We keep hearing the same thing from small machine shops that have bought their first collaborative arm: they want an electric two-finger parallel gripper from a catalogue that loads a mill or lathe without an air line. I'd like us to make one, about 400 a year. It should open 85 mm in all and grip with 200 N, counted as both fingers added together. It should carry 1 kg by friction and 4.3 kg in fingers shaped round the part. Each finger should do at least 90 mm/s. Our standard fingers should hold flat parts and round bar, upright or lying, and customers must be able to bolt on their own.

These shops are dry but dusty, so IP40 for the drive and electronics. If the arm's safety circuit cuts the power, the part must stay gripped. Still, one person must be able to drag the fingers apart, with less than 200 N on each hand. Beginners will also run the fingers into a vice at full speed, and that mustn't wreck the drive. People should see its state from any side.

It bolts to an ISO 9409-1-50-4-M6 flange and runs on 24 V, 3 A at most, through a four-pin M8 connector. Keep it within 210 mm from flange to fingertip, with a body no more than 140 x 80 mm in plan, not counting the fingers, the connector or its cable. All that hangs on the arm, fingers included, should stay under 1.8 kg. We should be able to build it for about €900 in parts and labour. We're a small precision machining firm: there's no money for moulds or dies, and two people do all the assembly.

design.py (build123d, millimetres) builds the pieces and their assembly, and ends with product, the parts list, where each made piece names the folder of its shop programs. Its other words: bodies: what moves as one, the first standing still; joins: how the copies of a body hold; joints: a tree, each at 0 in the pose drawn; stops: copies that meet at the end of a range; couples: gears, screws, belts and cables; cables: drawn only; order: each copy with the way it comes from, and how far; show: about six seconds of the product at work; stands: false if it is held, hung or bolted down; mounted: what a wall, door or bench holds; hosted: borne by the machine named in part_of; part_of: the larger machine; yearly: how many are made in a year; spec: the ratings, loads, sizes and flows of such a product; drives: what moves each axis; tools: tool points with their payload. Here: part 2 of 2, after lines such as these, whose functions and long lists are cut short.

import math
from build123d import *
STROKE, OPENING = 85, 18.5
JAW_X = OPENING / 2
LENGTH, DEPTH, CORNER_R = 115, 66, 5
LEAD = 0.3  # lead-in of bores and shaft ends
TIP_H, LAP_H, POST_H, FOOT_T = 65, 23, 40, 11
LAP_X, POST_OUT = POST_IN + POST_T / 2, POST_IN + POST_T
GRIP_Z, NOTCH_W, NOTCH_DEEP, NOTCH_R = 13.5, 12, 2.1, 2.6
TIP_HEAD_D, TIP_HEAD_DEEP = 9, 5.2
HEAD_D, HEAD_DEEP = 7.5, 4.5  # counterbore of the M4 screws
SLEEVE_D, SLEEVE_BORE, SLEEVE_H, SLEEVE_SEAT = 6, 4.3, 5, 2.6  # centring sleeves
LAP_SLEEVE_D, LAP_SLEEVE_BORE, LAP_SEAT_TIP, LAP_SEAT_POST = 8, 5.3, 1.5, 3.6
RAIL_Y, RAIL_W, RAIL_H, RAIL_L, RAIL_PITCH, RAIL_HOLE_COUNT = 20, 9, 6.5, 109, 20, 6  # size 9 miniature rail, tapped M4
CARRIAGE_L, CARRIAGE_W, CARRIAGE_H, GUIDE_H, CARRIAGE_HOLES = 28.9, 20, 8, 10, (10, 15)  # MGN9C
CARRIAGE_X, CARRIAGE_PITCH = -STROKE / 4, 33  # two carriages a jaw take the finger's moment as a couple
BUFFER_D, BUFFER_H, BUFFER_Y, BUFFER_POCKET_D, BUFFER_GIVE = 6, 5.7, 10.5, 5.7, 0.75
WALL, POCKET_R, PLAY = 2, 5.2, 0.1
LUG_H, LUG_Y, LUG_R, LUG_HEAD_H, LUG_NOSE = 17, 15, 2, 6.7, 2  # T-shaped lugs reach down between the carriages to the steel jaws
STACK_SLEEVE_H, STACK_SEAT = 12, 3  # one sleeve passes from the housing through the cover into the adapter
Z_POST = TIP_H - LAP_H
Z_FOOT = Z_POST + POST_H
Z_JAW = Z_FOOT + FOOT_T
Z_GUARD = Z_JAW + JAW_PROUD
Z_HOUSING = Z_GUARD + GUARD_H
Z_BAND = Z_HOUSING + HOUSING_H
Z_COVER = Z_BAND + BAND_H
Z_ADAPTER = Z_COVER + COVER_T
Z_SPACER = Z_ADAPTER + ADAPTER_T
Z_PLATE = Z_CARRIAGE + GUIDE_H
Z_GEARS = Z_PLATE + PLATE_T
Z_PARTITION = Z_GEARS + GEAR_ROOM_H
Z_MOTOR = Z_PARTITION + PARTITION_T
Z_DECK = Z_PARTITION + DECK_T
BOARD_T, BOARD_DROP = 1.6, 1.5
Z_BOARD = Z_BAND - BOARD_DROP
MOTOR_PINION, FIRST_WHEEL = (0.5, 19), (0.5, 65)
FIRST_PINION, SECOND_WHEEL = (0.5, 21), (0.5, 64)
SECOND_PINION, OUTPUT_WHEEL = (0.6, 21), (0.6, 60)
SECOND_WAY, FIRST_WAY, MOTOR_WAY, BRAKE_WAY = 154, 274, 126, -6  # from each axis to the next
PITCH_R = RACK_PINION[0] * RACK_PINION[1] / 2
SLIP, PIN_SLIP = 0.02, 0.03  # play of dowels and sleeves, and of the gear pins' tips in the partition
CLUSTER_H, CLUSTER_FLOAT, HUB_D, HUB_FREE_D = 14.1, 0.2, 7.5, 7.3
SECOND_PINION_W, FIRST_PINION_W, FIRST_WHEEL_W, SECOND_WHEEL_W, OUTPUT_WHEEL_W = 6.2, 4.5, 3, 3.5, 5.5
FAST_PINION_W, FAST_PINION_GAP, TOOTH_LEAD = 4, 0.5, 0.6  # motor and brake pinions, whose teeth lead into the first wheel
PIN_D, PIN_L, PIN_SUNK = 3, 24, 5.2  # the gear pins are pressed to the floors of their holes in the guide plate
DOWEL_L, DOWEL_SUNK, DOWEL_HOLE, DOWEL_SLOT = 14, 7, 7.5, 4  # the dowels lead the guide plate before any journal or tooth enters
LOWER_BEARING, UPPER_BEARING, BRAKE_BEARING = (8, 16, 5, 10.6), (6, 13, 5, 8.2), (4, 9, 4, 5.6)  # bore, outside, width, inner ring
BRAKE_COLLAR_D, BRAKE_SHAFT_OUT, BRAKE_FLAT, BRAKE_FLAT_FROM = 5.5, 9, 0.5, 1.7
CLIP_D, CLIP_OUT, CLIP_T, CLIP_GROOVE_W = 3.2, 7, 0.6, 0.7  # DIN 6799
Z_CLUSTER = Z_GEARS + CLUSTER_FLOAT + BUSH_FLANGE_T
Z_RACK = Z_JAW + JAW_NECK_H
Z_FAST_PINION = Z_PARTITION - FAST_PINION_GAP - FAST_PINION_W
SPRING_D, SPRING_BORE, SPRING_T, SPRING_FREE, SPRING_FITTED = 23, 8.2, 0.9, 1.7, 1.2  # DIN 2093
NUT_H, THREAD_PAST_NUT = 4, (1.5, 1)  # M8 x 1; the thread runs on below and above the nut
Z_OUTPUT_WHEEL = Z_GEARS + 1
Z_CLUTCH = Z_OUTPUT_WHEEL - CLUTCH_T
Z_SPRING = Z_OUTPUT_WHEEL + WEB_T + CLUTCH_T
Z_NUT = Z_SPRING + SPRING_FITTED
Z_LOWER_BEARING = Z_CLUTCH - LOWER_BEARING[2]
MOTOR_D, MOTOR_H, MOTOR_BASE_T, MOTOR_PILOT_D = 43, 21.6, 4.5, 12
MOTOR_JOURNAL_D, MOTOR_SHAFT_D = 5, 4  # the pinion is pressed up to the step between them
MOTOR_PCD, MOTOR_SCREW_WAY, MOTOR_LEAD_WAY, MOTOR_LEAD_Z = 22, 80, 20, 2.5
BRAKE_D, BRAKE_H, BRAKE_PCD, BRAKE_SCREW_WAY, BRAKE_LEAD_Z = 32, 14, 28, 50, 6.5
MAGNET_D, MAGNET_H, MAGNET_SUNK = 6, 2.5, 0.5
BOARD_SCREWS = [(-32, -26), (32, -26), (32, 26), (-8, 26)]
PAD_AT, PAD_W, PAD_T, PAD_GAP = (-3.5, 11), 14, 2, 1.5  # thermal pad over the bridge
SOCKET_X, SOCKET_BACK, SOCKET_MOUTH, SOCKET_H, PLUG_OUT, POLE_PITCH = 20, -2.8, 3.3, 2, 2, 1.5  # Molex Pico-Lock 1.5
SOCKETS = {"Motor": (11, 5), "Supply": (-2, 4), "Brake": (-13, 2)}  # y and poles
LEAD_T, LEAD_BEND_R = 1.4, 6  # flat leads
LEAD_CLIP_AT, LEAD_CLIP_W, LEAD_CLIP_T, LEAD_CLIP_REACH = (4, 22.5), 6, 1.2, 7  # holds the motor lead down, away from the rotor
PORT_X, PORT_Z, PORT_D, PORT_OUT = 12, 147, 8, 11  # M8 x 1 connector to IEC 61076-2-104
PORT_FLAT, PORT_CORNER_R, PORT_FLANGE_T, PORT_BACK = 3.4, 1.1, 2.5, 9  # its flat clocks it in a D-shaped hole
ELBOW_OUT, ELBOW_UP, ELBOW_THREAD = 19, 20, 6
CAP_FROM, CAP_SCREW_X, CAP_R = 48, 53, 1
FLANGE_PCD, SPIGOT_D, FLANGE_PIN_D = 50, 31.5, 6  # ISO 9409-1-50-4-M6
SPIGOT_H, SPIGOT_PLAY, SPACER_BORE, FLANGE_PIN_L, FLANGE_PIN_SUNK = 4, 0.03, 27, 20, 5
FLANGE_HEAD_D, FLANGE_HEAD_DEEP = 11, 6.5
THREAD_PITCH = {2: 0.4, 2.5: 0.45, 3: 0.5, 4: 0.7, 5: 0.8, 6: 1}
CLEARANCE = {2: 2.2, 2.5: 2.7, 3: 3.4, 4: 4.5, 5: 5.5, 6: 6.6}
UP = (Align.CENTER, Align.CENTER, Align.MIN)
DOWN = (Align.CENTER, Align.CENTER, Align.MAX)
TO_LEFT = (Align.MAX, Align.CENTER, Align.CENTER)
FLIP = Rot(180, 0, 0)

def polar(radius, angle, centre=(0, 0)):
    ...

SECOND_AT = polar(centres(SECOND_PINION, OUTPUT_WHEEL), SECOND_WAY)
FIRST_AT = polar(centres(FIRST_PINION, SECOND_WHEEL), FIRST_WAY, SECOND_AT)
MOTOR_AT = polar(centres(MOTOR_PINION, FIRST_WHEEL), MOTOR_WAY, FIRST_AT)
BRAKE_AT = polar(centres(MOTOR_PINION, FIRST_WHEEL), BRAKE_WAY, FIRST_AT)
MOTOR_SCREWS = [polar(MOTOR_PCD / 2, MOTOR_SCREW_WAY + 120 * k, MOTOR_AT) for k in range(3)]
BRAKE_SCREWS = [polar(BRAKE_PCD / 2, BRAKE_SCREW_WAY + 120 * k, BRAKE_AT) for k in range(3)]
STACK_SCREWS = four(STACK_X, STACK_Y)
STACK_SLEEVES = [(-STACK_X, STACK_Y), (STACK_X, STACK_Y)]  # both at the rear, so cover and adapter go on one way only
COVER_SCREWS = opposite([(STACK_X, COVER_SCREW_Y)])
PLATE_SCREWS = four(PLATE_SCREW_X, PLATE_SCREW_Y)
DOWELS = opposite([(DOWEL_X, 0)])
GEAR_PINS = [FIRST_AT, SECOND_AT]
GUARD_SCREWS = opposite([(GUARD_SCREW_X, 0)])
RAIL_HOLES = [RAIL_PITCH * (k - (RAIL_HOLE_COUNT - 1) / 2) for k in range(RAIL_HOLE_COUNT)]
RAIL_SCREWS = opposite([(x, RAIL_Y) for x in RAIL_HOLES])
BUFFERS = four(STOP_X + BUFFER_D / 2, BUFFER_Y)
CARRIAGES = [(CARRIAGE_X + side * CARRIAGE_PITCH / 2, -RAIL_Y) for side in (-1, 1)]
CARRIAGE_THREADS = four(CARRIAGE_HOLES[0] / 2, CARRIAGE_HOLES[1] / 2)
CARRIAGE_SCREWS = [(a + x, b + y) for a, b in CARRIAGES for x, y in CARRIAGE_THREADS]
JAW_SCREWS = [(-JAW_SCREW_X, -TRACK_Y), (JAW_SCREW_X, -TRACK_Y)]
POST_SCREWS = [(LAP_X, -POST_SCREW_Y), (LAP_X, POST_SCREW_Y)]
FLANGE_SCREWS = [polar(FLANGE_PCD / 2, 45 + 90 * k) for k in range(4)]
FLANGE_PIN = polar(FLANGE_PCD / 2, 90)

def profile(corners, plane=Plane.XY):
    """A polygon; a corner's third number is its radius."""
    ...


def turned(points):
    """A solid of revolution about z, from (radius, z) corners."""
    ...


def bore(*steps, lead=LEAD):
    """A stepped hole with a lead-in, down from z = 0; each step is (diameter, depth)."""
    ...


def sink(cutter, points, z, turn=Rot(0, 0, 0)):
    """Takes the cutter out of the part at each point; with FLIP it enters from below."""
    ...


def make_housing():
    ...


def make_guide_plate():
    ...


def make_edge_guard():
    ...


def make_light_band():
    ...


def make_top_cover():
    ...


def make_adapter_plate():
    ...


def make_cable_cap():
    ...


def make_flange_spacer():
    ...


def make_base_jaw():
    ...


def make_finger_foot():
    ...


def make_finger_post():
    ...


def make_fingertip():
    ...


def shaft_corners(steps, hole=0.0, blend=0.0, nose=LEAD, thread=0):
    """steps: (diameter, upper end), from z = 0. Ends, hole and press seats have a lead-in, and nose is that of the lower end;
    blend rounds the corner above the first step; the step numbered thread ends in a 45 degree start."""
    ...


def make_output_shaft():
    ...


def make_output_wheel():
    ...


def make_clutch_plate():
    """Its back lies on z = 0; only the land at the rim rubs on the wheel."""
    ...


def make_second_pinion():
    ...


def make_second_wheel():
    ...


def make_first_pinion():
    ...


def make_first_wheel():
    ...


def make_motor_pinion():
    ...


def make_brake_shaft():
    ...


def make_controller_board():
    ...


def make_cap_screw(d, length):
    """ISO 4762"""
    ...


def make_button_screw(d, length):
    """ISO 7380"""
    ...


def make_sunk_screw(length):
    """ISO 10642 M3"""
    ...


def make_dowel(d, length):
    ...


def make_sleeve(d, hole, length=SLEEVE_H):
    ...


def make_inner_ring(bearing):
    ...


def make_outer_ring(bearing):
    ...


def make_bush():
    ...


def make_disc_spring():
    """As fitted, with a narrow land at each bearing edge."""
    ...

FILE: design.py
def make_clip():
    with BuildPart() as clip:
        with BuildSketch():
            Circle(CLIP_OUT / 2)
            Circle(CLIP_D / 2, mode=Mode.SUBTRACT)
            Polygon((0, -1.35), (1.5, -1.35), (4, -1.7), (4, 1.7), (1.5, 1.35), (0, 1.35), align=None, mode=Mode.SUBTRACT)
        extrude(amount=CLIP_T)
    return clip.part


def rail_section(play=0.0):
    """Hangs from z = 0, with a ball groove in each flank."""
    w, h = RAIL_W / 2 + play, RAIL_H + play
    flank = [(w, 0), (w, -3.8), (w - 0.7, -4.6), (w, -5.4), (w, -h)]
    return profile([*flank, *((-y, z) for y, z in reversed(flank))], Plane.YZ)


def make_rail():
    with BuildPart() as rail:
        extrude(rail_section(), RAIL_L / 2, both=True)
        sink(bore((4, RAIL_H), lead=0), [(x, 0) for x in RAIL_HOLES], 0)
    return rail.part


def make_carriage():
    with BuildPart() as carriage:
        with Locations((0, 0, -GUIDE_H)):
            Box(CARRIAGE_L - 10, CARRIAGE_W, CARRIAGE_H, align=UP)
        with Locations((0, 0, 0.3 - GUIDE_H)):  # ball returns and wipers
            Box(CARRIAGE_L, CARRIAGE_W - 0.4, CARRIAGE_H - 0.3, align=UP)
        extrude(rail_section(0.04), CARRIAGE_L, both=True, mode=Mode.SUBTRACT)
        sink(bore((3, 3), lead=0), CARRIAGE_THREADS, -GUIDE_H, FLIP)
    return carriage.part


def make_buffer():
    return turned(shaft_corners([(BUFFER_D, BUFFER_H)]))


def make_motor_stator():
    with BuildPart() as stator:
        Cylinder(MOTOR_D / 2, MOTOR_BASE_T, align=UP)
        Cylinder(MOTOR_PILOT_D / 2, 1.5, align=DOWN)
        Cylinder(6, MOTOR_H - 3.1, align=UP)  # bearing tube
        with BuildSketch(Plane.XY.offset(MOTOR_BASE_T + 2)):  # twelve wound teeth
            Circle(9)
            with PolarLocations(12.5, 12):
                Rectangle(9, 4)
        extrude(amount=10.5)
        Hole(MOTOR_JOURNAL_D / 2 + 0.03)
        sink(bore((3, 4), lead=0), [polar(MOTOR_PCD / 2, MOTOR_SCREW_WAY + 120 * k) for k in range(3)], 0, FLIP)
    return stator.part


def make_motor_rotor():
    r, shaft, end, low, top = MOTOR_D / 2 - 0.1, MOTOR_SHAFT_D / 2, Z_FAST_PINION - Z_MOTOR, MOTOR_BASE_T + 0.6, MOTOR_H
    seat, journal, step = MAGNET_D / 2 + 0.03, MOTOR_JOURNAL_D / 2, end + FAST_PINION_W
    with BuildPart() as rotor:
        revolve(profile([(0, end), (shaft - LEAD, end), (shaft, end + LEAD), (shaft, step), (journal, step), (journal, top - 3), (4, top - 3), (4, top - 1.5), (17.5, top - 1.5),
                         (17.5, low), (r, low), (r, top - 1), (r - 1, top), (seat, top), (seat, top - MAGNET_SUNK), (0, top - MAGNET_SUNK)], Plane.XZ), Axis.Z)
        sink(bore((6, 1.5), lead=0), [polar(12, 60 * k) for k in range(6)], top)
    return rotor.part


def make_magnet():
    return turned([(0, 0), (MAGNET_D / 2 - 0.15, 0), (MAGNET_D / 2, 0.2), (MAGNET_D / 2, MAGNET_H - 0.2), (MAGNET_D / 2 - 0.15, MAGNET_H), (0, MAGNET_H)])


def make_brake_body():
    holes = [polar(BRAKE_PCD / 2, BRAKE_SCREW_WAY + 120 * k) for k in range(3)]
    with BuildPart() as brake:
        Cylinder(BRAKE_D / 2, BRAKE_H, align=UP)
        with Locations((0, 0, 2)):  # the disc's room, between friction plate and armature
            Cylinder(11, 2.1, align=UP, mode=Mode.SUBTRACT)
        Hole(4.1)
        sink(bore((CLEARANCE[2], BRAKE_H), lead=0), holes, BRAKE_H)
    return brake.part


def make_brake_rotor():
    r = (BRAKE_BEARING[0] + SLIP) / 2
    with BuildPart() as rotor:
        with Locations((0, 0, 2.3)):
            Cylinder(10.5, 1.5, align=UP)
            Cylinder(3.8, 6, align=UP)
        with BuildSketch():
            Circle(r)
            with Locations((r - BRAKE_FLAT, 0)):
                Rectangle(r, 2 * r, align=(Align.MIN, Align.CENTER), mode=Mode.SUBTRACT)
        extrude(amount=BRAKE_H, mode=Mode.SUBTRACT)
    return rotor.part


def make_connector():
    """Goes in from inside, lead and plug and all; z = 0 is the wall's outer face."""
    r, face, back, cup = PORT_D / 2, -WALL, -WALL - PORT_FLANGE_T, PORT_OUT - ELBOW_THREAD
    with BuildPart() as connector:
        revolve(profile([(0, -PORT_BACK), (r, -PORT_BACK), (r, back), (5.3, back), (5.3, face - 0.8), (r, face - 0.8), (r, PORT_OUT - LEAD), (r - LEAD, PORT_OUT),
                         (2.9, PORT_OUT), (2.9, cup), (0, cup)], Plane.XZ), Axis.Z)
        with BuildSketch(Plane.XY.offset(back)):  # flange, round the seal's groove
            RegularPolygon(6, 6, major_radius=False)
            Circle(5.3, mode=Mode.SUBTRACT)
        extrude(amount=PORT_FLANGE_T)
        with Locations((PORT_FLAT, 0, face)):
            Box(r, 2 * r, WALL + PORT_OUT, align=(Align.MIN, Align.CENTER, Align.MIN), mode=Mode.SUBTRACT)
        with Locations(*[(*polar(1.7, a), cup) for a in (15, 165, 230, 310)]):
            Cylinder(0.5, 5, align=UP)
    return connector.part


def make_thin_nut():
    """ISO 4035 M8 x 1"""
    with BuildPart() as nut:
        with BuildSketch():
            RegularPolygon(6.5, 6, major_radius=False)
            Circle(4, mode=Mode.SUBTRACT)
        extrude(amount=NUT_H)
        revolve(profile([(0, 0), (6.5, 0), (7.6, 0.8), (7.6, NUT_H - 0.8), (6.5, NUT_H), (0, NUT_H)], Plane.XZ), Axis.Z, mode=Mode.INTERSECT)
    return nut.part


def make_o_ring():
    with BuildPart() as ring:
        Torus(PORT_D / 2 + 0.5, 0.5)
    return ring.part


def make_cable_plug():
    r, mouth, nut = PORT_D / 2, PORT_OUT - ELBOW_THREAD, PORT_OUT + 2
    with BuildPart() as plug:
        revolve(profile([(r, mouth), (5, mouth), (5, nut), (4.2, nut), (4.2, nut + 1), (4.8, nut + 1), (4.8, ELBOW_OUT + 4.8, 2), (0, ELBOW_OUT + 4.8), (0, PORT_OUT), (r, PORT_OUT)], Plane.XZ), Axis.Z)
        with Locations(Pos(0, 0, ELBOW_OUT) * Rot(90, 0, 0)):
            Cone(4.5, 3.4, ELBOW_UP, align=UP)
    return plug.part


def socket_width(name):
    return POLE_PITCH * (SOCKETS[name][1] + 2.5)


def make_socket(name):
    """Lies on the board with its mouth toward +x."""
    with BuildPart() as socket:
        with Locations((SOCKET_MOUTH, 0, SOCKET_H / 2)):
            Box(SOCKET_MOUTH - SOCKET_BACK, socket_width(name), SOCKET_H, align=TO_LEFT)
            Box(4.5, socket_width(name) - 2, SOCKET_H - 0.6, align=TO_LEFT, mode=Mode.SUBTRACT)
            with Locations((0, 0, SOCKET_H / 2)):  # key slot
                Box(4.5, 1.5, 1, align=TO_LEFT, mode=Mode.SUBTRACT)
    return socket.part


def make_plug(name):
    with BuildPart() as plug:
        with Locations((SOCKET_MOUTH, 0, SOCKET_H / 2)):
            Box(4.5, socket_width(name) - 1.95, SOCKET_H - 0.55, align=TO_LEFT)
            with Locations((0, 0, SOCKET_H / 4)):  # key
                Box(4.5, 1.4, SOCKET_H / 2, align=TO_LEFT)
            with Locations((PLUG_OUT, 0, 0)):
                Box(PLUG_OUT, socket_width(name), SOCKET_H - 0.2, align=TO_LEFT)
    return plug.part


def make_lead_clip():
    """Its screw is at the origin, and its arm reaches over the lead toward -y."""
    t, tab, near, far = LEAD_CLIP_T, LEAD_CLIP_W / 2, 4 - LEAD_CLIP_REACH, -4 - LEAD_CLIP_REACH
    with BuildPart() as clip:
        extrude(profile([(tab, 0), (tab, t), (near + 0.5, t), (near + 0.5, LEAD_T + t), (far - t, LEAD_T + t), (far - t, 0), (far, 0), (far, LEAD_T), (near - 0.2, LEAD_T), (near - 0.2, 0)], Plane.YZ), tab, both=True)
        Hole(CLEARANCE[2.5] / 2)
    return clip.part


def make_thermal_pad():
    with BuildPart() as pad:
        Box(PAD_W - 1, PAD_W - 1, PAD_T, align=UP)
    return pad.part


# ======== Assembly
def meshed(turn, gear, mate, way):
    """The turn of a mate that lies in direction way from a gear."""
    return way + 180 + 180 / mate[1] + (way - turn) * gear[1] / mate[1]


def at(point, z, turn=0.0):
    return Pos(*point, z) * Rot(0, 0, turn)


OUTPUT_TURN = math.degrees(JAW_X / PITCH_R)
SECOND_TURN = meshed(OUTPUT_TURN, OUTPUT_WHEEL, SECOND_PINION, SECOND_WAY)
FIRST_TURN = meshed(SECOND_TURN, SECOND_WHEEL, FIRST_PINION, FIRST_WAY)
MOTOR_TURN = meshed(FIRST_TURN, FIRST_WHEEL, MOTOR_PINION, MOTOR_WAY)
BRAKE_TURN = meshed(FIRST_TURN, FIRST_WHEEL, MOTOR_PINION, BRAKE_WAY)
SIDES = [Pos(JAW_X, 0, 0), Rot(0, 0, 180) * Pos(JAW_X, 0, 0)]
PORT = Pos(PORT_X, DEPTH / 2, PORT_Z) * Rot(-90, 0, 0)
AXIS = (0, 0)

if __name__ == "__main__":
    rail, carriage, jaw, foot, post, tip = make_rail(), make_carriage(), make_base_jaw(), make_finger_foot(), make_finger_post(), make_fingertip()
    sleeve, lap_sleeve, stack_sleeve = make_sleeve(SLEEVE_D, SLEEVE_BORE), make_sleeve(LAP_SLEEVE_D, LAP_SLEEVE_BORE), make_sleeve(SLEEVE_D, SLEEVE_BORE, STACK_SLEEVE_H)
    bush, buffer, clutch_plate, thin_nut = make_bush(), make_buffer(), make_clutch_plate(), make_thin_nut()
    pin, dowel, brake_inner, brake_outer = make_dowel(PIN_D, PIN_L), make_dowel(PIN_D, DOWEL_L), make_inner_ring(BRAKE_BEARING), make_outer_ring(BRAKE_BEARING)
    m2x20, m4x16, m4x20, m5x14, m6x20 = (make_cap_screw(*size) for size in ((2, 20), (4, 16), (4, 20), (5, 14), (6, 20)))
    sunk6, sunk8, sunk10, sunk12 = (make_sunk_screw(length) for length in (6, 8, 10, 12))
    board_screw, jaw_screw, plate_screw, rail_screw = (make_button_screw(*size) for size in ((2.5, 6), (3, 8), (3, 12), (4, 10)))
    bush_places = [at(axis, Z_CLUSTER) * end for axis in GEAR_PINS for end in (Pos(0, 0, 0), Pos(0, 0, CLUSTER_H) * FLIP)]
    brake_seats = [at(BRAKE_AT, Z_DECK - k * BRAKE_BEARING[2]) for k in (2, 1)]
    sockets = {name: at((SOCKET_X, y), Z_BOARD + BOARD_T) for name, (y, _) in SOCKETS.items()}
    assembly = Compound(children=[
        at(AXIS, Z_HOUSING) * make_housing(),  # Housing-1
        at(AXIS, Z_PLATE) * make_guide_plate(),  # Guide plate-1
        at(AXIS, Z_GUARD) * make_edge_guard(),  # Edge guard-1
        at(AXIS, Z_BAND) * make_light_band(),  # Light band-1
        at(AXIS, Z_COVER) * make_top_cover(),  # Top cover-1
        at(AXIS, Z_ADAPTER) * make_adapter_plate(),  # Adapter plate-1
        at(AXIS, Z_ADAPTER) * make_cable_cap(),  # Cable cap-1
        at(AXIS, Z_SPACER) * make_flange_spacer(),  # Flange spacer-1
        *[side * at(AXIS, Z_JAW) * jaw for side in SIDES],  # Base jaw
        *[side * at(AXIS, Z_FOOT) * foot for side in SIDES],  # Finger foot
        *[side * at(AXIS, Z_POST) * post for side in SIDES],  # Finger post
        *[side * tip for side in SIDES],  # Fingertip
        *[at((0, y), Z_PLATE) * rail for y in (-RAIL_Y, RAIL_Y)],  # Rail
        *[side * at(p, Z_PLATE) * carriage for side in SIDES for p in CARRIAGES],  # Carriage
        *[at(p, Z_PLATE - LUG_H) * buffer for p in BUFFERS],  # Buffer
        at(AXIS, Z_RACK, OUTPUT_TURN) * make_output_shaft(),  # Output shaft-1
        at(AXIS, Z_OUTPUT_WHEEL, OUTPUT_TURN) * make_output_wheel(),  # Output wheel-1
        *[place * clutch_plate for place in (at(AXIS, Z_CLUTCH, OUTPUT_TURN), at(AXIS, Z_SPRING, OUTPUT_TURN) * FLIP)],  # Clutch plate
        at(AXIS, Z_SPRING) * make_disc_spring(),  # Disc spring-1
        at(AXIS, Z_NUT, OUTPUT_TURN) * thin_nut,  # Clutch nut-1
        at(SECOND_AT, Z_CLUSTER, SECOND_TURN) * make_second_pinion(),  # Second pinion-1
        at(SECOND_AT, Z_CLUSTER + SECOND_PINION_W, SECOND_TURN) * make_second_wheel(),  # Second wheel-1
        at(FIRST_AT, Z_CLUSTER, FIRST_TURN) * make_first_pinion(),  # First pinion-1
        at(FIRST_AT, Z_CLUSTER + SECOND_PINION_W + FIRST_PINION_W, FIRST_TURN) * make_first_wheel(),  # First wheel-1
        *[place * bush for place in bush_places],  # Bush
        *[at(axis, Z_GEARS - PIN_SUNK) * pin for axis in GEAR_PINS],  # Gear pin
        at(AXIS, Z_LOWER_BEARING) * make_inner_ring(LOWER_BEARING),  # Lower bearing inner ring-1
        at(AXIS, Z_LOWER_BEARING) * make_outer_ring(LOWER_BEARING),  # Lower bearing outer ring-1
        at(AXIS, Z_PARTITION) * make_inner_ring(UPPER_BEARING),  # Upper bearing inner ring-1
        at(AXIS, Z_PARTITION) * make_outer_ring(UPPER_BEARING),  # Upper bearing outer ring-1
        at(MOTOR_AT, Z_MOTOR) * make_motor_stator(),  # Motor stator-1
        at(MOTOR_AT, Z_MOTOR) * make_motor_rotor(),  # Motor rotor-1
        at(MOTOR_AT, Z_FAST_PINION, MOTOR_TURN) * make_motor_pinion(),  # Motor pinion-1
        at(MOTOR_AT, Z_MOTOR + MOTOR_H - MAGNET_SUNK) * make_magnet(),  # Encoder magnet-1
        at(BRAKE_AT, Z_FAST_PINION, BRAKE_TURN) * make_brake_shaft(),  # Brake shaft-1
        *[seat * brake_inner for seat in brake_seats],  # Brake bearing inner ring
        *[seat * brake_outer for seat in brake_seats],  # Brake bearing outer ring
        at(BRAKE_AT, Z_DECK, 180) * make_clip(),  # Clip-1
        at(BRAKE_AT, Z_DECK) * make_brake_body(),  # Brake body-1
        at(BRAKE_AT, Z_DECK, BRAKE_TURN) * make_brake_rotor(),  # Brake rotor-1
        at(AXIS, Z_BOARD) * make_controller_board(),  # Controller board-1
        at(PAD_AT, Z_BOARD + BOARD_T) * make_thermal_pad(),  # Thermal pad-1
        sockets["Motor"] * make_socket("Motor"),  # Motor socket-1
        sockets["Supply"] * make_socket("Supply"),  # Supply socket-1
        sockets["Brake"] * make_socket("Brake"),  # Brake socket-1
        sockets["Motor"] * make_plug("Motor"),  # Motor plug-1
        sockets["Supply"] * make_plug("Supply"),  # Supply plug-1
        sockets["Brake"] * make_plug("Brake"),  # Brake plug-1
        PORT * make_connector(),  # Connector-1
        PORT * Pos(0, 0, -WALL - 0.4) * make_o_ring(),  # Connector seal-1
        PORT * thin_nut,  # Connector nut-1
        PORT * make_cable_plug(),  # Cable plug-1
        at(LEAD_CLIP_AT, Z_MOTOR) * make_lead_clip(),  # Lead clip-1
        *[at(p, Z_GEARS + DOWEL_SUNK - DOWEL_L) * dowel for p in DOWELS],  # Dowel
        at(FLANGE_PIN, Z_SPACER - FLANGE_PIN_SUNK) * make_dowel(FLANGE_PIN_D, FLANGE_PIN_L),  # Flange dowel-1
        *[at(p, Z_BAND - STACK_SEAT) * stack_sleeve for p in STACK_SLEEVES],  # Stack sleeve
        *[side * at(p, Z_JAW - SLEEVE_H / 2) * sleeve for side in SIDES for p in JAW_SCREWS],  # Jaw sleeve
        *[side * at(p, Z_FOOT - SLEEVE_H / 2) * sleeve for side in SIDES for p in POST_SCREWS],  # Post sleeve
        *[side * at((LAP_X - LAP_SEAT_TIP, 0), Z_POST + LAP_H / 2) * Rot(0, 90, 0) * lap_sleeve for side in SIDES],  # Tip sleeve
        *[at(p, Z_PARTITION) * FLIP * sunk6 for p in MOTOR_SCREWS],  # Motor screw
        *[at(p, Z_DECK + BRAKE_H) * m2x20 for p in BRAKE_SCREWS],  # Brake screw
        *[at(p, Z_GEARS) * rail_screw for p in RAIL_SCREWS],  # Rail screw
        *[at(p, Z_PLATE) * FLIP * plate_screw for p in PLATE_SCREWS],  # Plate screw
        *[side * at(p, Z_RACK) * FLIP * jaw_screw for side in SIDES for p in CARRIAGE_SCREWS],  # Carriage screw
        *[at(p, Z_GUARD) * FLIP * sunk10 for p in GUARD_SCREWS],  # Guard screw
        *[at(p, Z_BOARD + BOARD_T) * board_screw for p in BOARD_SCREWS],  # Board screw
        at(LEAD_CLIP_AT, Z_MOTOR + LEAD_CLIP_T) * board_screw,  # Lead clip screw-1
        *[at(p, Z_ADAPTER) * sunk12 for p in COVER_SCREWS],  # Cover screw
        at((CAP_SCREW_X, 0), Z_ADAPTER) * FLIP * sunk8,  # Cap screw-1
        *[at(p, Z_SPACER - HEAD_DEEP) * m4x20 for p in STACK_SCREWS],  # Adapter screw
        *[at(p, Z_ADAPTER + FLANGE_HEAD_DEEP) * FLIP * m6x20 for p in FLANGE_SCREWS],  # Flange screw
        *[side * at(p, Z_FOOT + HEAD_DEEP) * FLIP * m4x16 for side in SIDES for p in JAW_SCREWS],  # Foot screw
        *[side * at(p, Z_JAW - HEAD_DEEP) * m4x16 for side in SIDES for p in POST_SCREWS],  # Post screw
        *[side * at((POST_OUT - TIP_HEAD_DEEP, 0), Z_POST + LAP_H / 2) * Rot(0, 90, 0) * m5x14 for side in SIDES],  # Tip screw
    ])


# ======== Product
def copies(name, *numbers):
    return [f"{name}-{n}" for n in numbers]


def every(name, count):
    return copies(name, *range(1, count + 1))


def threads(d, points, start, end):
    return [{"male": False, "d": d, "pitch": THREAD_PITCH[d], "from": [x, y, start], "to": [x, y, end]} for x, y in points]


def made(name, material, finish):
    return {name: {"folder": name.lower().replace(" ", "_"), "material": material, "finish": finish}}


def hinge(name, point, z):
    return {"name": name, "type": "hinge", "on": "frame", "moves": name, "at": [*point, z], "axis": [0, 0, 1]}


def gear_couple(follows, drive, follower, driver, between):
    return {"follows": follows, "drive": drive, "ratio": -driver[1] / follower[1], "between": between}


def put(what, way, travel=30):
    return {"put": [what] if isinstance(what, str) else what, "from": way, "travel": travel}


def lead(name, colour, way):
    """A flat lead, which rises through the board's window and turns into its plug."""
    x, y, z = SOCKET_X + SOCKET_MOUTH + PLUG_OUT, SOCKETS[name][0], Z_BOARD + BOARD_T + SOCKET_H / 2
    end = [([x + LEAD_BEND_R, y, z - LEAD_BEND_R], ABOVE), ([x, y, z], LEFT)]
    return {"d": LEAD_T, "finish": f"{colour} rubber", "through": [["frame", *point] for point in (*way, *end)]}


def finger(k, out):
    """One finger, built aside; out: the way in which it opens."""
    pair = (2 * k - 1, 2 * k)
    return {"group": f"finger {k}", "steps": [
        {"put": [f"Finger post-{k}"]}, put(copies("Post sleeve", *pair), ABOVE), put(f"Finger foot-{k}", ABOVE), put(copies("Post screw", *pair), ABOVE),
        put(f"Tip sleeve-{k}", [-out, 0, 0], 15), put(f"Fingertip-{k}", [-out, 0, 0]), put(f"Tip screw-{k}", [out, 0, 0])]}


def jaw_body(k):
    pair = (2 * k - 1, 2 * k)
    return [*(f"{name}-{k}" for name in ("Base jaw", "Finger foot", "Finger post", "Fingertip", "Tip sleeve", "Tip screw")),
            *(c for name in ("Carriage", "Jaw sleeve", "Post sleeve", "Foot screw", "Post screw") for c in copies(name, *pair)), *copies("Carriage screw", *range(8 * k - 7, 8 * k + 1))]


ALUMINIUM, GEAR_STEEL = "aluminium 6061-T6", "case-hardening steel 16MnCr5"
GREY, SILVER = "#a8a4a1 anodised aluminium", "#e4e6e9 anodised aluminium"
ABOVE, BELOW, REAR, FRONT, RIGHT, LEFT = [0, 0, 1], [0, 0, -1], [0, 1, 0], [0, -1, 0], [1, 0, 0], [-1, 0, 0]
MOTOR = "brushless flat servo motor 43 mm, 24 V 32 W, 0.084 N m at 1.7 A, 2.8 ohm, 3600 rpm, with thermistor"
BRAKE = "spring-applied brake 32 x 14, 24 V 5 W, 0.14 N m"
GUIDE = "miniature linear guide, two MGN9C carriages on a 109 mm rail tapped M4 from below"
HARD_PIN = {"bought": "hardened ground dowel pin ISO 8734 3 x 24", "finish": "steel", "material": "bearing steel 100Cr6"}
SLEEVE = {"bought": "centring sleeve 6 x 4.3 x 5", "material": "stainless steel 303", "finish": "stainless steel"}
NM_PER_AMP, MOTOR_RPM, EFFICIENCY = 0.084 / 1.7, 3600, 0.88
GRIP_AMPS, PEAK_AMPS = 1.3, 1.9  # block values; the sine waves' crests are 1.5 and 2.2 A, and the bridge bears 1.75 and 2.5 A
RATIO = FIRST_WHEEL[1] / MOTOR_PINION[1] * SECOND_WHEEL[1] / FIRST_PINION[1] * OUTPUT_WHEEL[1] / SECOND_PINION[1]
RATED, PEAK = (round(amps * NM_PER_AMP * RATIO * EFFICIENCY * 1000 / PITCH_R) for amps in (GRIP_AMPS, PEAK_AMPS))  # the sum of both jaws' forces
SHUT, OPEN = -JAW_X, STROKE / 2 - JAW_X
MOTOR_LEAD, BRAKE_LEAD = polar(MOTOR_D / 2, MOTOR_LEAD_WAY, MOTOR_AT), polar(BRAKE_D / 2, 0, BRAKE_AT)
UNDER_CLIP = [[LEAD_CLIP_AT[0] + side * LEAD_CLIP_W / 2, LEAD_CLIP_AT[1] - LEAD_CLIP_REACH, Z_MOTOR + LEAD_T / 2] for side in (-1, 1)]

product = {
    "name": "Servo-electric parallel gripper, 85 mm stroke, 200 N",
    "yearly": 400,
    "pieces": {
        **made("Housing", ALUMINIUM, GREY), **made("Top cover", ALUMINIUM, GREY), **made("Adapter plate", ALUMINIUM, GREY), **made("Cable cap", ALUMINIUM, GREY),
        **made("Flange spacer", ALUMINIUM, "aluminium"), **made("Guide plate", ALUMINIUM, "aluminium"),
        **made("Edge guard", "acetal (POM)", "#1d2127 plastic"), **made("Light band", "PC", "white plastic"),
        **made("Base jaw", "alloy steel 42CrMo4", "steel"),
        **made("Finger foot", ALUMINIUM, SILVER), **made("Finger post", ALUMINIUM, SILVER), **made("Fingertip", ALUMINIUM, SILVER),
        **made("Output shaft", GEAR_STEEL, "steel"), **made("Output wheel", GEAR_STEEL, "steel"), **made("Brake shaft", GEAR_STEEL, "steel"),
        **made("Second pinion", GEAR_STEEL, "steel"), **made("Second wheel", GEAR_STEEL, "steel"),
        **made("First pinion", GEAR_STEEL, "steel"), **made("First wheel", GEAR_STEEL, "steel"), **made("Motor pinion", GEAR_STEEL, "steel"),
        **made("Clutch plate", "phosphor bronze", "bronze"), **made("Controller board", "FR4", "white plastic"),
        "Motor stator": {"bought": MOTOR, "finish": "copper", "material": "steel", "grams": 70, "threads": threads(3, [polar(MOTOR_PCD / 2, MOTOR_SCREW_WAY + 120 * k) for k in range(3)], 0, 4)},
        "Motor rotor": {"bought": MOTOR, "finish": "blackened steel", "material": "steel", "grams": 48},
        "Brake body": {"bought": BRAKE, "finish": "zinc steel", "material": "steel", "grams": 45},
        "Brake rotor": {"bought": BRAKE, "finish": "brown plastic", "material": "steel", "grams": 5},
        "Rail": {"bought": GUIDE, "finish": "steel", "material": "bearing steel 100Cr6", "grams": 41, "threads": threads(4, [(x, 0) for x in RAIL_HOLES], 0, -RAIL_H)},
        "Carriage": {"bought": GUIDE, "finish": "steel", "material": "bearing steel 100Cr6", "grams": 16, "threads": threads(3, CARRIAGE_THREADS, -GUIDE_H, 3 - GUIDE_H)},
        "Buffer": {"bought": "polyurethane buffer 6 x 5.7, 95 Shore A", "finish": "orange rubber", "material": "TPU", "grams": 0.2},
        "Bush": {"bought": "flanged polymer bush 3 x 4.5 x 5, bore E10 once pressed in", "finish": "dark grey plastic", "material": "acetal (POM)", "grams": 0.1},
        "Lower bearing inner ring": {"bought": "BEARING 688"}, "Lower bearing outer ring": {"bought": "BEARING 688"},
        "Upper bearing inner ring": {"bought": "BEARING 686"}, "Upper bearing outer ring": {"bought": "BEARING 686"},
        "Brake bearing inner ring": {"bought": "BEARING 684"}, "Brake bearing outer ring": {"bought": "BEARING 684"},
        "Disc spring": {"bought": f"disc spring DIN 2093 {SPRING_D} x {SPRING_BORE} x {SPRING_T}, free height {SPRING_FREE}, 1020 N at {SPRING_FITTED}", "finish": "blackened steel", "material": "spring steel"},
        "Clutch nut": {"bought": "ISO4035 M8x1"},
        "Clip": {"bought": "DIN6799 3.2"},
        "Encoder magnet": {"bought": "MAGNET 6x2.5"},  # magnetised across its diameter; the motor is ordered with a seat for it
        "Thermal pad": {"bought": "soft self-adhesive thermal pad 13 x 13 x 2", "finish": "blue rubber", "material": "silicone", "grams": 0.8},
        **{f"{name} socket": {"bought": f"Molex Pico-Lock socket 504050, {poles} poles, 3 A", "finish": "black plastic", "material": "PA6", "grams": 0.2} for name, (_, poles) in SOCKETS.items()},

        **{f"{name} plug": {"bought": f"Molex Pico-Lock plug 504051, {poles} poles, 3 A", "finish": "black plastic", "material": "PA6", "grams": 0.1} for name, (_, poles) in SOCKETS.items()},
        "Lead clip": {"bought": "flat cable clip for 7.5 x 1.4, screw fixing", "finish": "white plastic", "material": "PA6", "grams": 0.15},
        "Connector": {"bought": "M8 panel connector for rear mounting, with flat and lead, 4 pins, 30 V 4 A", "finish": "nickel", "material": "brass C360", "grams": 6,
                      "threads": [{"male": True, "d": PORT_D, "pitch": 1, "from": [0, 0, -WALL], "to": [0, 0, PORT_OUT]}]},
        "Connector seal": {"bought": "ORING 8x1", "material": "rubber NBR"},
        "Connector nut": {"bought": "ISO4035 M8x1"},
        "Cable plug": {"bought": "M8 angled cable plug, 4 poles, 30 V 4 A", "finish": "black plastic", "material": "PA6", "grams": 7,
                       "threads": [{"male": False, "d": PORT_D, "pitch": 1, "from": [0, 0, PORT_OUT - ELBOW_THREAD], "to": [0, 0, PORT_OUT]}]},
        "Gear pin": HARD_PIN, "Dowel": {**HARD_PIN, "bought": "hardened ground dowel pin ISO 8734 3 x 14"}, "Flange dowel": {"bought": "ISO2338 6x20"},
        "Stack sleeve": {**SLEEVE, "bought": "centring sleeve 6 x 4.3 x 12"}, "Jaw sleeve": SLEEVE, "Post sleeve": SLEEVE, "Tip sleeve": {**SLEEVE, "bought": "centring sleeve 8 x 5.3 x 5"},
        "Motor screw": {"bought": "ISO10642 M3x6"}, "Rail screw": {"bought": "ISO7380 M4x10"}, "Cap screw": {"bought": "ISO10642 M3x8"},
        "Cover screw": {"bought": "ISO10642 M3x12"}, "Guard screw": {"bought": "ISO10642 M3x10"},
        "Board screw": {"bought": "ISO7380 M2.5x6"}, "Lead clip screw": {"bought": "ISO7380 M2.5x6"}, "Carriage screw": {"bought": "ISO7380 M3x8"},
        "Brake screw": {"bought": "ISO4762 M2x20"}, "Plate screw": {"bought": "ISO7380 M3x12"}, "Adapter screw": {"bought": "ISO4762 M4x20"},
        "Foot screw": {"bought": "ISO4762 M4x16", "finish": "stainless steel"}, "Post screw": {"bought": "ISO4762 M4x16"}, "Tip screw": {"bought": "ISO4762 M5x14", "finish": "stainless steel"},
        "Flange screw": {"bought": "ISO4762 M6x20", "finish": "stainless steel", "hosted": True},
    },
    "bodies": {
        "frame": ["Housing-1"],
        "jaw A": jaw_body(1),
        "jaw B": jaw_body(2),
        "output": ["Output shaft-1", "Output wheel-1", *every("Clutch plate", 2), "Disc spring-1", "Clutch nut-1", "Lower bearing inner ring-1", "Upper bearing inner ring-1"],
        "second cluster": ["Second pinion-1", "Second wheel-1", *copies("Bush", 3, 4)],
        "first cluster": ["First pinion-1", "First wheel-1", *copies("Bush", 1, 2)],
        "motor": ["Motor rotor-1", "Motor pinion-1", "Encoder magnet-1"],
        "brake": ["Brake shaft-1", "Brake rotor-1", "Clip-1", *every("Brake bearing inner ring", 2)],
    },
    # Every screw and both nuts go in with medium threadlocker.
    # The motor pinion is pressed on the degreased shaft with high-strength, oil-proof retaining compound in its bore.
    "joins": [
        *[[c, "Housing-1", "press"] for c in (*every("Dowel", 2), "Upper bearing outer ring-1", *every("Brake bearing outer ring", 2))],
        *[[c, "Guide plate-1", "press"] for c in (*every("Gear pin", 2), *every("Buffer", 4), "Lower bearing outer ring-1")],
        ["Lower bearing inner ring-1", "Output shaft-1", "press"],
        *[[c, "Second pinion-1", "press"] for c in ("Second wheel-1", *copies("Bush", 3, 4))],
        *[[c, "First pinion-1", "press"] for c in ("First wheel-1", *copies("Bush", 1, 2))],
        ["Clip-1", "Brake shaft-1", "snap"],
        ["Motor pinion-1", "Motor rotor-1", "press"], ["Encoder magnet-1", "Motor rotor-1", "glue"],
        ["Flange dowel-1", "Adapter plate-1", "press"], ["Thermal pad-1", "Controller board-1", "glue"],
        *[[f"{name} socket-1", "Controller board-1", "solder"] for name in SOCKETS],
        *[[f"{name} plug-1", f"{name} socket-1", "press"] for name in SOCKETS],  # they hold by their contacts and two side latches
    ],
    "joints": [
        {"name": "jaw A", "type": "slide", "on": "frame", "moves": "jaw A", "at": [JAW_X + CARRIAGE_X, -RAIL_Y, Z_PLATE - RAIL_H], "axis": [1, 0, 0], "range": [SHUT, OPEN]},
        {"name": "jaw B", "type": "slide", "on": "frame", "moves": "jaw B", "at": [-JAW_X - CARRIAGE_X, RAIL_Y, Z_PLATE - RAIL_H], "axis": [-1, 0, 0], "range": [SHUT, OPEN]},
        hinge("output", AXIS, Z_GEARS), hinge("second cluster", SECOND_AT, Z_CLUSTER), hinge("first cluster", FIRST_AT, Z_CLUSTER),
        hinge("motor", MOTOR_AT, Z_MOTOR), hinge("brake", BRAKE_AT, Z_DECK),
    ],
    "stops": [
        {"joint": "jaw A", "at": SHUT, "between": ["Base jaw-1", "Buffer-3"]}, {"joint": "jaw A", "at": OPEN, "between": ["Base jaw-1", "Buffer-4"]},
        {"joint": "jaw B", "at": SHUT, "between": ["Base jaw-2", "Buffer-1"]}, {"joint": "jaw B", "at": OPEN, "between": ["Base jaw-2", "Buffer-2"]},
    ],
    "couples": [
        {"follows": "output", "drive": "jaw A", "ratio": math.degrees(1 / PITCH_R), "between": ["Output shaft-1", "Base jaw-1"]},
        {"follows": "jaw B", "drive": "output", "ratio": math.radians(PITCH_R), "between": ["Base jaw-2", "Output shaft-1"]},
        gear_couple("second cluster", "output", SECOND_PINION, OUTPUT_WHEEL, ["Second pinion-1", "Output wheel-1"]),
        gear_couple("first cluster", "second cluster", FIRST_PINION, SECOND_WHEEL, ["First pinion-1", "Second wheel-1"]),
        gear_couple("motor", "first cluster", MOTOR_PINION, FIRST_WHEEL, ["Motor pinion-1", "First wheel-1"]),
        gear_couple("brake", "first cluster", MOTOR_PINION, FIRST_WHEEL, ["Brake shaft-1", "First wheel-1"]),
    ],
    # The forces are the sum of both jaws. The controller meets a part or a buffer at 5 mm/s with a third of the current, raises the force, and closes the brake on the grip.
    # What is met at full speed slips the clutch at 325 N, and the jaws are homed again; the same pull opens them by hand while the brake is shut.
    # The grip point lies 97 mm below the balls: a carriage (C0 2550 N) takes 300 N in a 200 N grip, and 950 N if one finger alone slips the clutch.
    "drives": [{"joint": "jaw A", "by": ["Motor stator-1", "Motor rotor-1"], "rated": RATED, "peak": PEAK, "speed": round(MOTOR_RPM / 60 / RATIO * 2 * math.pi * PITCH_R), "brake": True}],
    "tools": [{"on": "Fingertip-1", "at": [JAW_X, 0, GRIP_Z], "payload_kg": 4.3}],  # by form fit, shared by both fingers; 1 kg by friction
    # Rails: 24 V, 2.5 A peak, from the arm through cable, connector and supply lead to J1 (3 A time-lag fuse F1, blocking diode D5, 2 x 330 uF 50 V; surge diode D1 clamps at 48 V,
    #   under every part's rating); chopper Q2 burns the motor's braking energy while the rail is above 27 V and also 2 V above the inlet, so a supply of up to 30 V never feeds it.
    #   5 V, 0.5 A, from step-down converter U1, for U2, the gates and the band's 32 RGB LEDs; 3.3 V, 0.1 A, from regulator U2, for U3 and U5 to U8.
    # Motor: 1.3 A in a full grip, 1.9 A peak, from bridge U4 through J2 and the motor lead (5 x 0.2 mm2, two of them for its thermistor). Amplifiers U7 and U8 read two phases;
    #   the bridge's comparator cuts the PWM at 2.4 A.
    # Brake: 24 V, 0.21 A, from switch Q1 through J3 and the brake lead (2 x 0.2 mm2). Gate U9 opens it only while U3 asks for that and the supply is there.
    # Encoder: sensor U5 on the board faces the rotor's magnet, and has no cable. Commands: IO-Link transceiver U6, on the supply lead's fourth core.
    # Stop: the arm's stop button removes the 24 V. A finished grip is on the brake already; else U9 drops the brake at once, its 24 V Zener clamp lets it close in 10 ms,
    #   and the capacitors keep the motor's grip for 28 ms before the bridge goes dead.
    "cables": [
        lead("Motor", "grey", [([*MOTOR_LEAD, Z_MOTOR + MOTOR_LEAD_Z], [*polar(1, MOTOR_LEAD_WAY), 0]), *((point, RIGHT) for point in UNDER_CLIP)]),
        lead("Supply", "black", [([PORT_X, DEPTH / 2 - PORT_BACK, PORT_Z], FRONT), ([PORT_X + 10, 0, PORT_Z + 3], [1, -0.4, 0.3])]),
        lead("Brake", "red", [([*BRAKE_LEAD, Z_DECK + BRAKE_LEAD_Z], RIGHT)]),
        {"d": 5, "finish": "black rubber", "through": [["frame", [PORT_X, DEPTH / 2 + ELBOW_OUT, PORT_Z + ELBOW_UP], ABOVE], ["frame", [PORT_X + 8, 78, 213], [0.3, 1, 0.8]],
                                                       ["frame", [PORT_X + 20, 118, 256], [0.1, 0.5, 1]]]},
    ],
    "order": [
        {"put": ["Housing-1"]},
        put(every("Dowel", 2), BELOW, 30),
        put(["Upper bearing outer ring-1", "Upper bearing inner ring-1"], BELOW, 40),
        *[put([f"Brake bearing outer ring-{k}", f"Brake bearing inner ring-{k}"], ABOVE, 40) for k in (1, 2)],
        put("Brake shaft-1", BELOW, 50),
        {"put": ["Clip-1"], "path": [[10, 0, 0], [0, 0, 30]]},
        # The pinion is pressed on while the rotor's own end lies on the anvil, so the magnet comes after it.
        {"group": "motor", "steps": [{"put": ["Motor stator-1", "Motor rotor-1"]}, put("Motor pinion-1", BELOW, 10), put("Encoder magnet-1", ABOVE, 10)]},
        put("@motor", ABOVE, 40), put(every("Motor screw", 3), BELOW, 40),
        {"group": "first cluster", "steps": [{"put": ["First pinion-1"]}, put("First wheel-1", ABOVE, 10), put("Bush-1", BELOW, 10), put("Bush-2", ABOVE, 10)]},
        {"group": "second cluster", "steps": [{"put": ["Second pinion-1"]}, put("Second wheel-1", ABOVE, 15), put("Bush-3", BELOW, 10), put("Bush-4", ABOVE, 10)]},
        # The train is built and meshed on the guide plate, in view.
        {"group": "guides", "steps": [
            {"put": ["Guide plate-1"]}, put(every("Gear pin", 2), ABOVE, 10), put(every("Buffer", 4), BELOW, 10),
            put(["Lower bearing outer ring-1", "Lower bearing inner ring-1"], ABOVE, 10), put("Output shaft-1", BELOW, 45),
            *[put([f"Rail-{k}", *copies("Carriage", 2 * k - 1, 2 * k)], BELOW, 20) for k in (1, 2)], put(every("Rail screw", 12), ABOVE, 15),
            *[put(copy, ABOVE, 25) for copy in ("Clutch plate-1", "Output wheel-1", "Clutch plate-2", "Disc spring-1", "Clutch nut-1", "@second cluster", "@first cluster")]]},
        # The brake comes after the gear room is shut, so that both fast pinions turn freely into mesh.
        put("@guides", BELOW, 45), put(every("Plate screw", 4), BELOW),
        put(["Brake body-1", "Brake rotor-1"], ABOVE), put(every("Brake screw", 3), ABOVE),
        {"group": "connector", "steps": [{"put": ["Connector-1"]}, put("Connector seal-1", REAR, 15)]},
        {"put": ["@connector"], "path": [[0, -14, 0], [0, 0, 30]]}, put("Connector nut-1", REAR, 15),
        put("Lead clip-1", ABOVE), put("Lead clip screw-1", ABOVE, 35),
        put(every("Base jaw", 2), BELOW, 20), put(every("Carriage screw", 16), BELOW, 20),
        put("Edge guard-1", BELOW, 20), put(every("Guard screw", 2), BELOW),
        {"group": "board", "steps": [{"put": ["Controller board-1"]}, put([f"{name} socket-1" for name in SOCKETS], ABOVE, 10)]},
        put("@board", ABOVE, 20), put(every("Board screw", 4), ABOVE, 15),
        {"put": [f"{name} plug-1" for name in SOCKETS], "path": [[6, 0, 0], [0, 0, 10]]},
        put(["Thermal pad-1", "Light band-1", *every("Stack sleeve", 2)], ABOVE, 10),
        put("Top cover-1", ABOVE, 15), put(every("Cover screw", 2), ABOVE, 20),
        {"group": "adapter", "steps": [{"put": ["Adapter plate-1"]}, put("Cable cap-1", BELOW, 10), put("Cap screw-1", BELOW, 15),
                                       put("Flange dowel-1", ABOVE, 10), put("Flange spacer-1", ABOVE, 25), put(every("Flange screw", 4), BELOW)]},
        put("@adapter", ABOVE, 15), put(every("Adapter screw", 4), ABOVE),
        put(every("Jaw sleeve", 4), BELOW, 10),
        finger(1, 1), put("@finger 1", BELOW, 10), finger(2, -1), put("@finger 2", BELOW, 100), put(every("Foot screw", 4), BELOW, 90),
        put("Cable plug-1", REAR, 15),
    ],
    "show": [
        {"light": True, "seconds": 0.5}, {"move": {"jaw A": OPEN}, "seconds": 1.2}, {"move": {"jaw A": SHUT}, "seconds": 1.5},
        {"move": {"jaw A": OPEN}, "seconds": 1.5}, {"move": {"jaw A": 0}, "seconds": 1.3},
    ],
    "stands": False,
    "mounted": ["Flange spacer-1", *every("Flange screw", 4)],
    "part_of": "collaborative robot arm",
    "spec": {
        "grams": 1300 + 100,
        "volts": 24, "watts": 45, "ip": 40,  # IP40 holds for the gear and motor rooms; the jaws' slots are open
        "mates": [["Flange spacer-1", "PCD 50"]],
        "work": [{"drive": "jaw A", "by": "motor", "out": "jaw B", "travel": STROKE / 2, "newtons": 100, "rated": RATED}],
        "loads": [{"on": f"Fingertip-{k}", "newtons": 100, "way": [out, 0, 0], "at": [out * JAW_X, 0, GRIP_Z]} for k, out in ((1, 1), (2, -1))],
    },
}
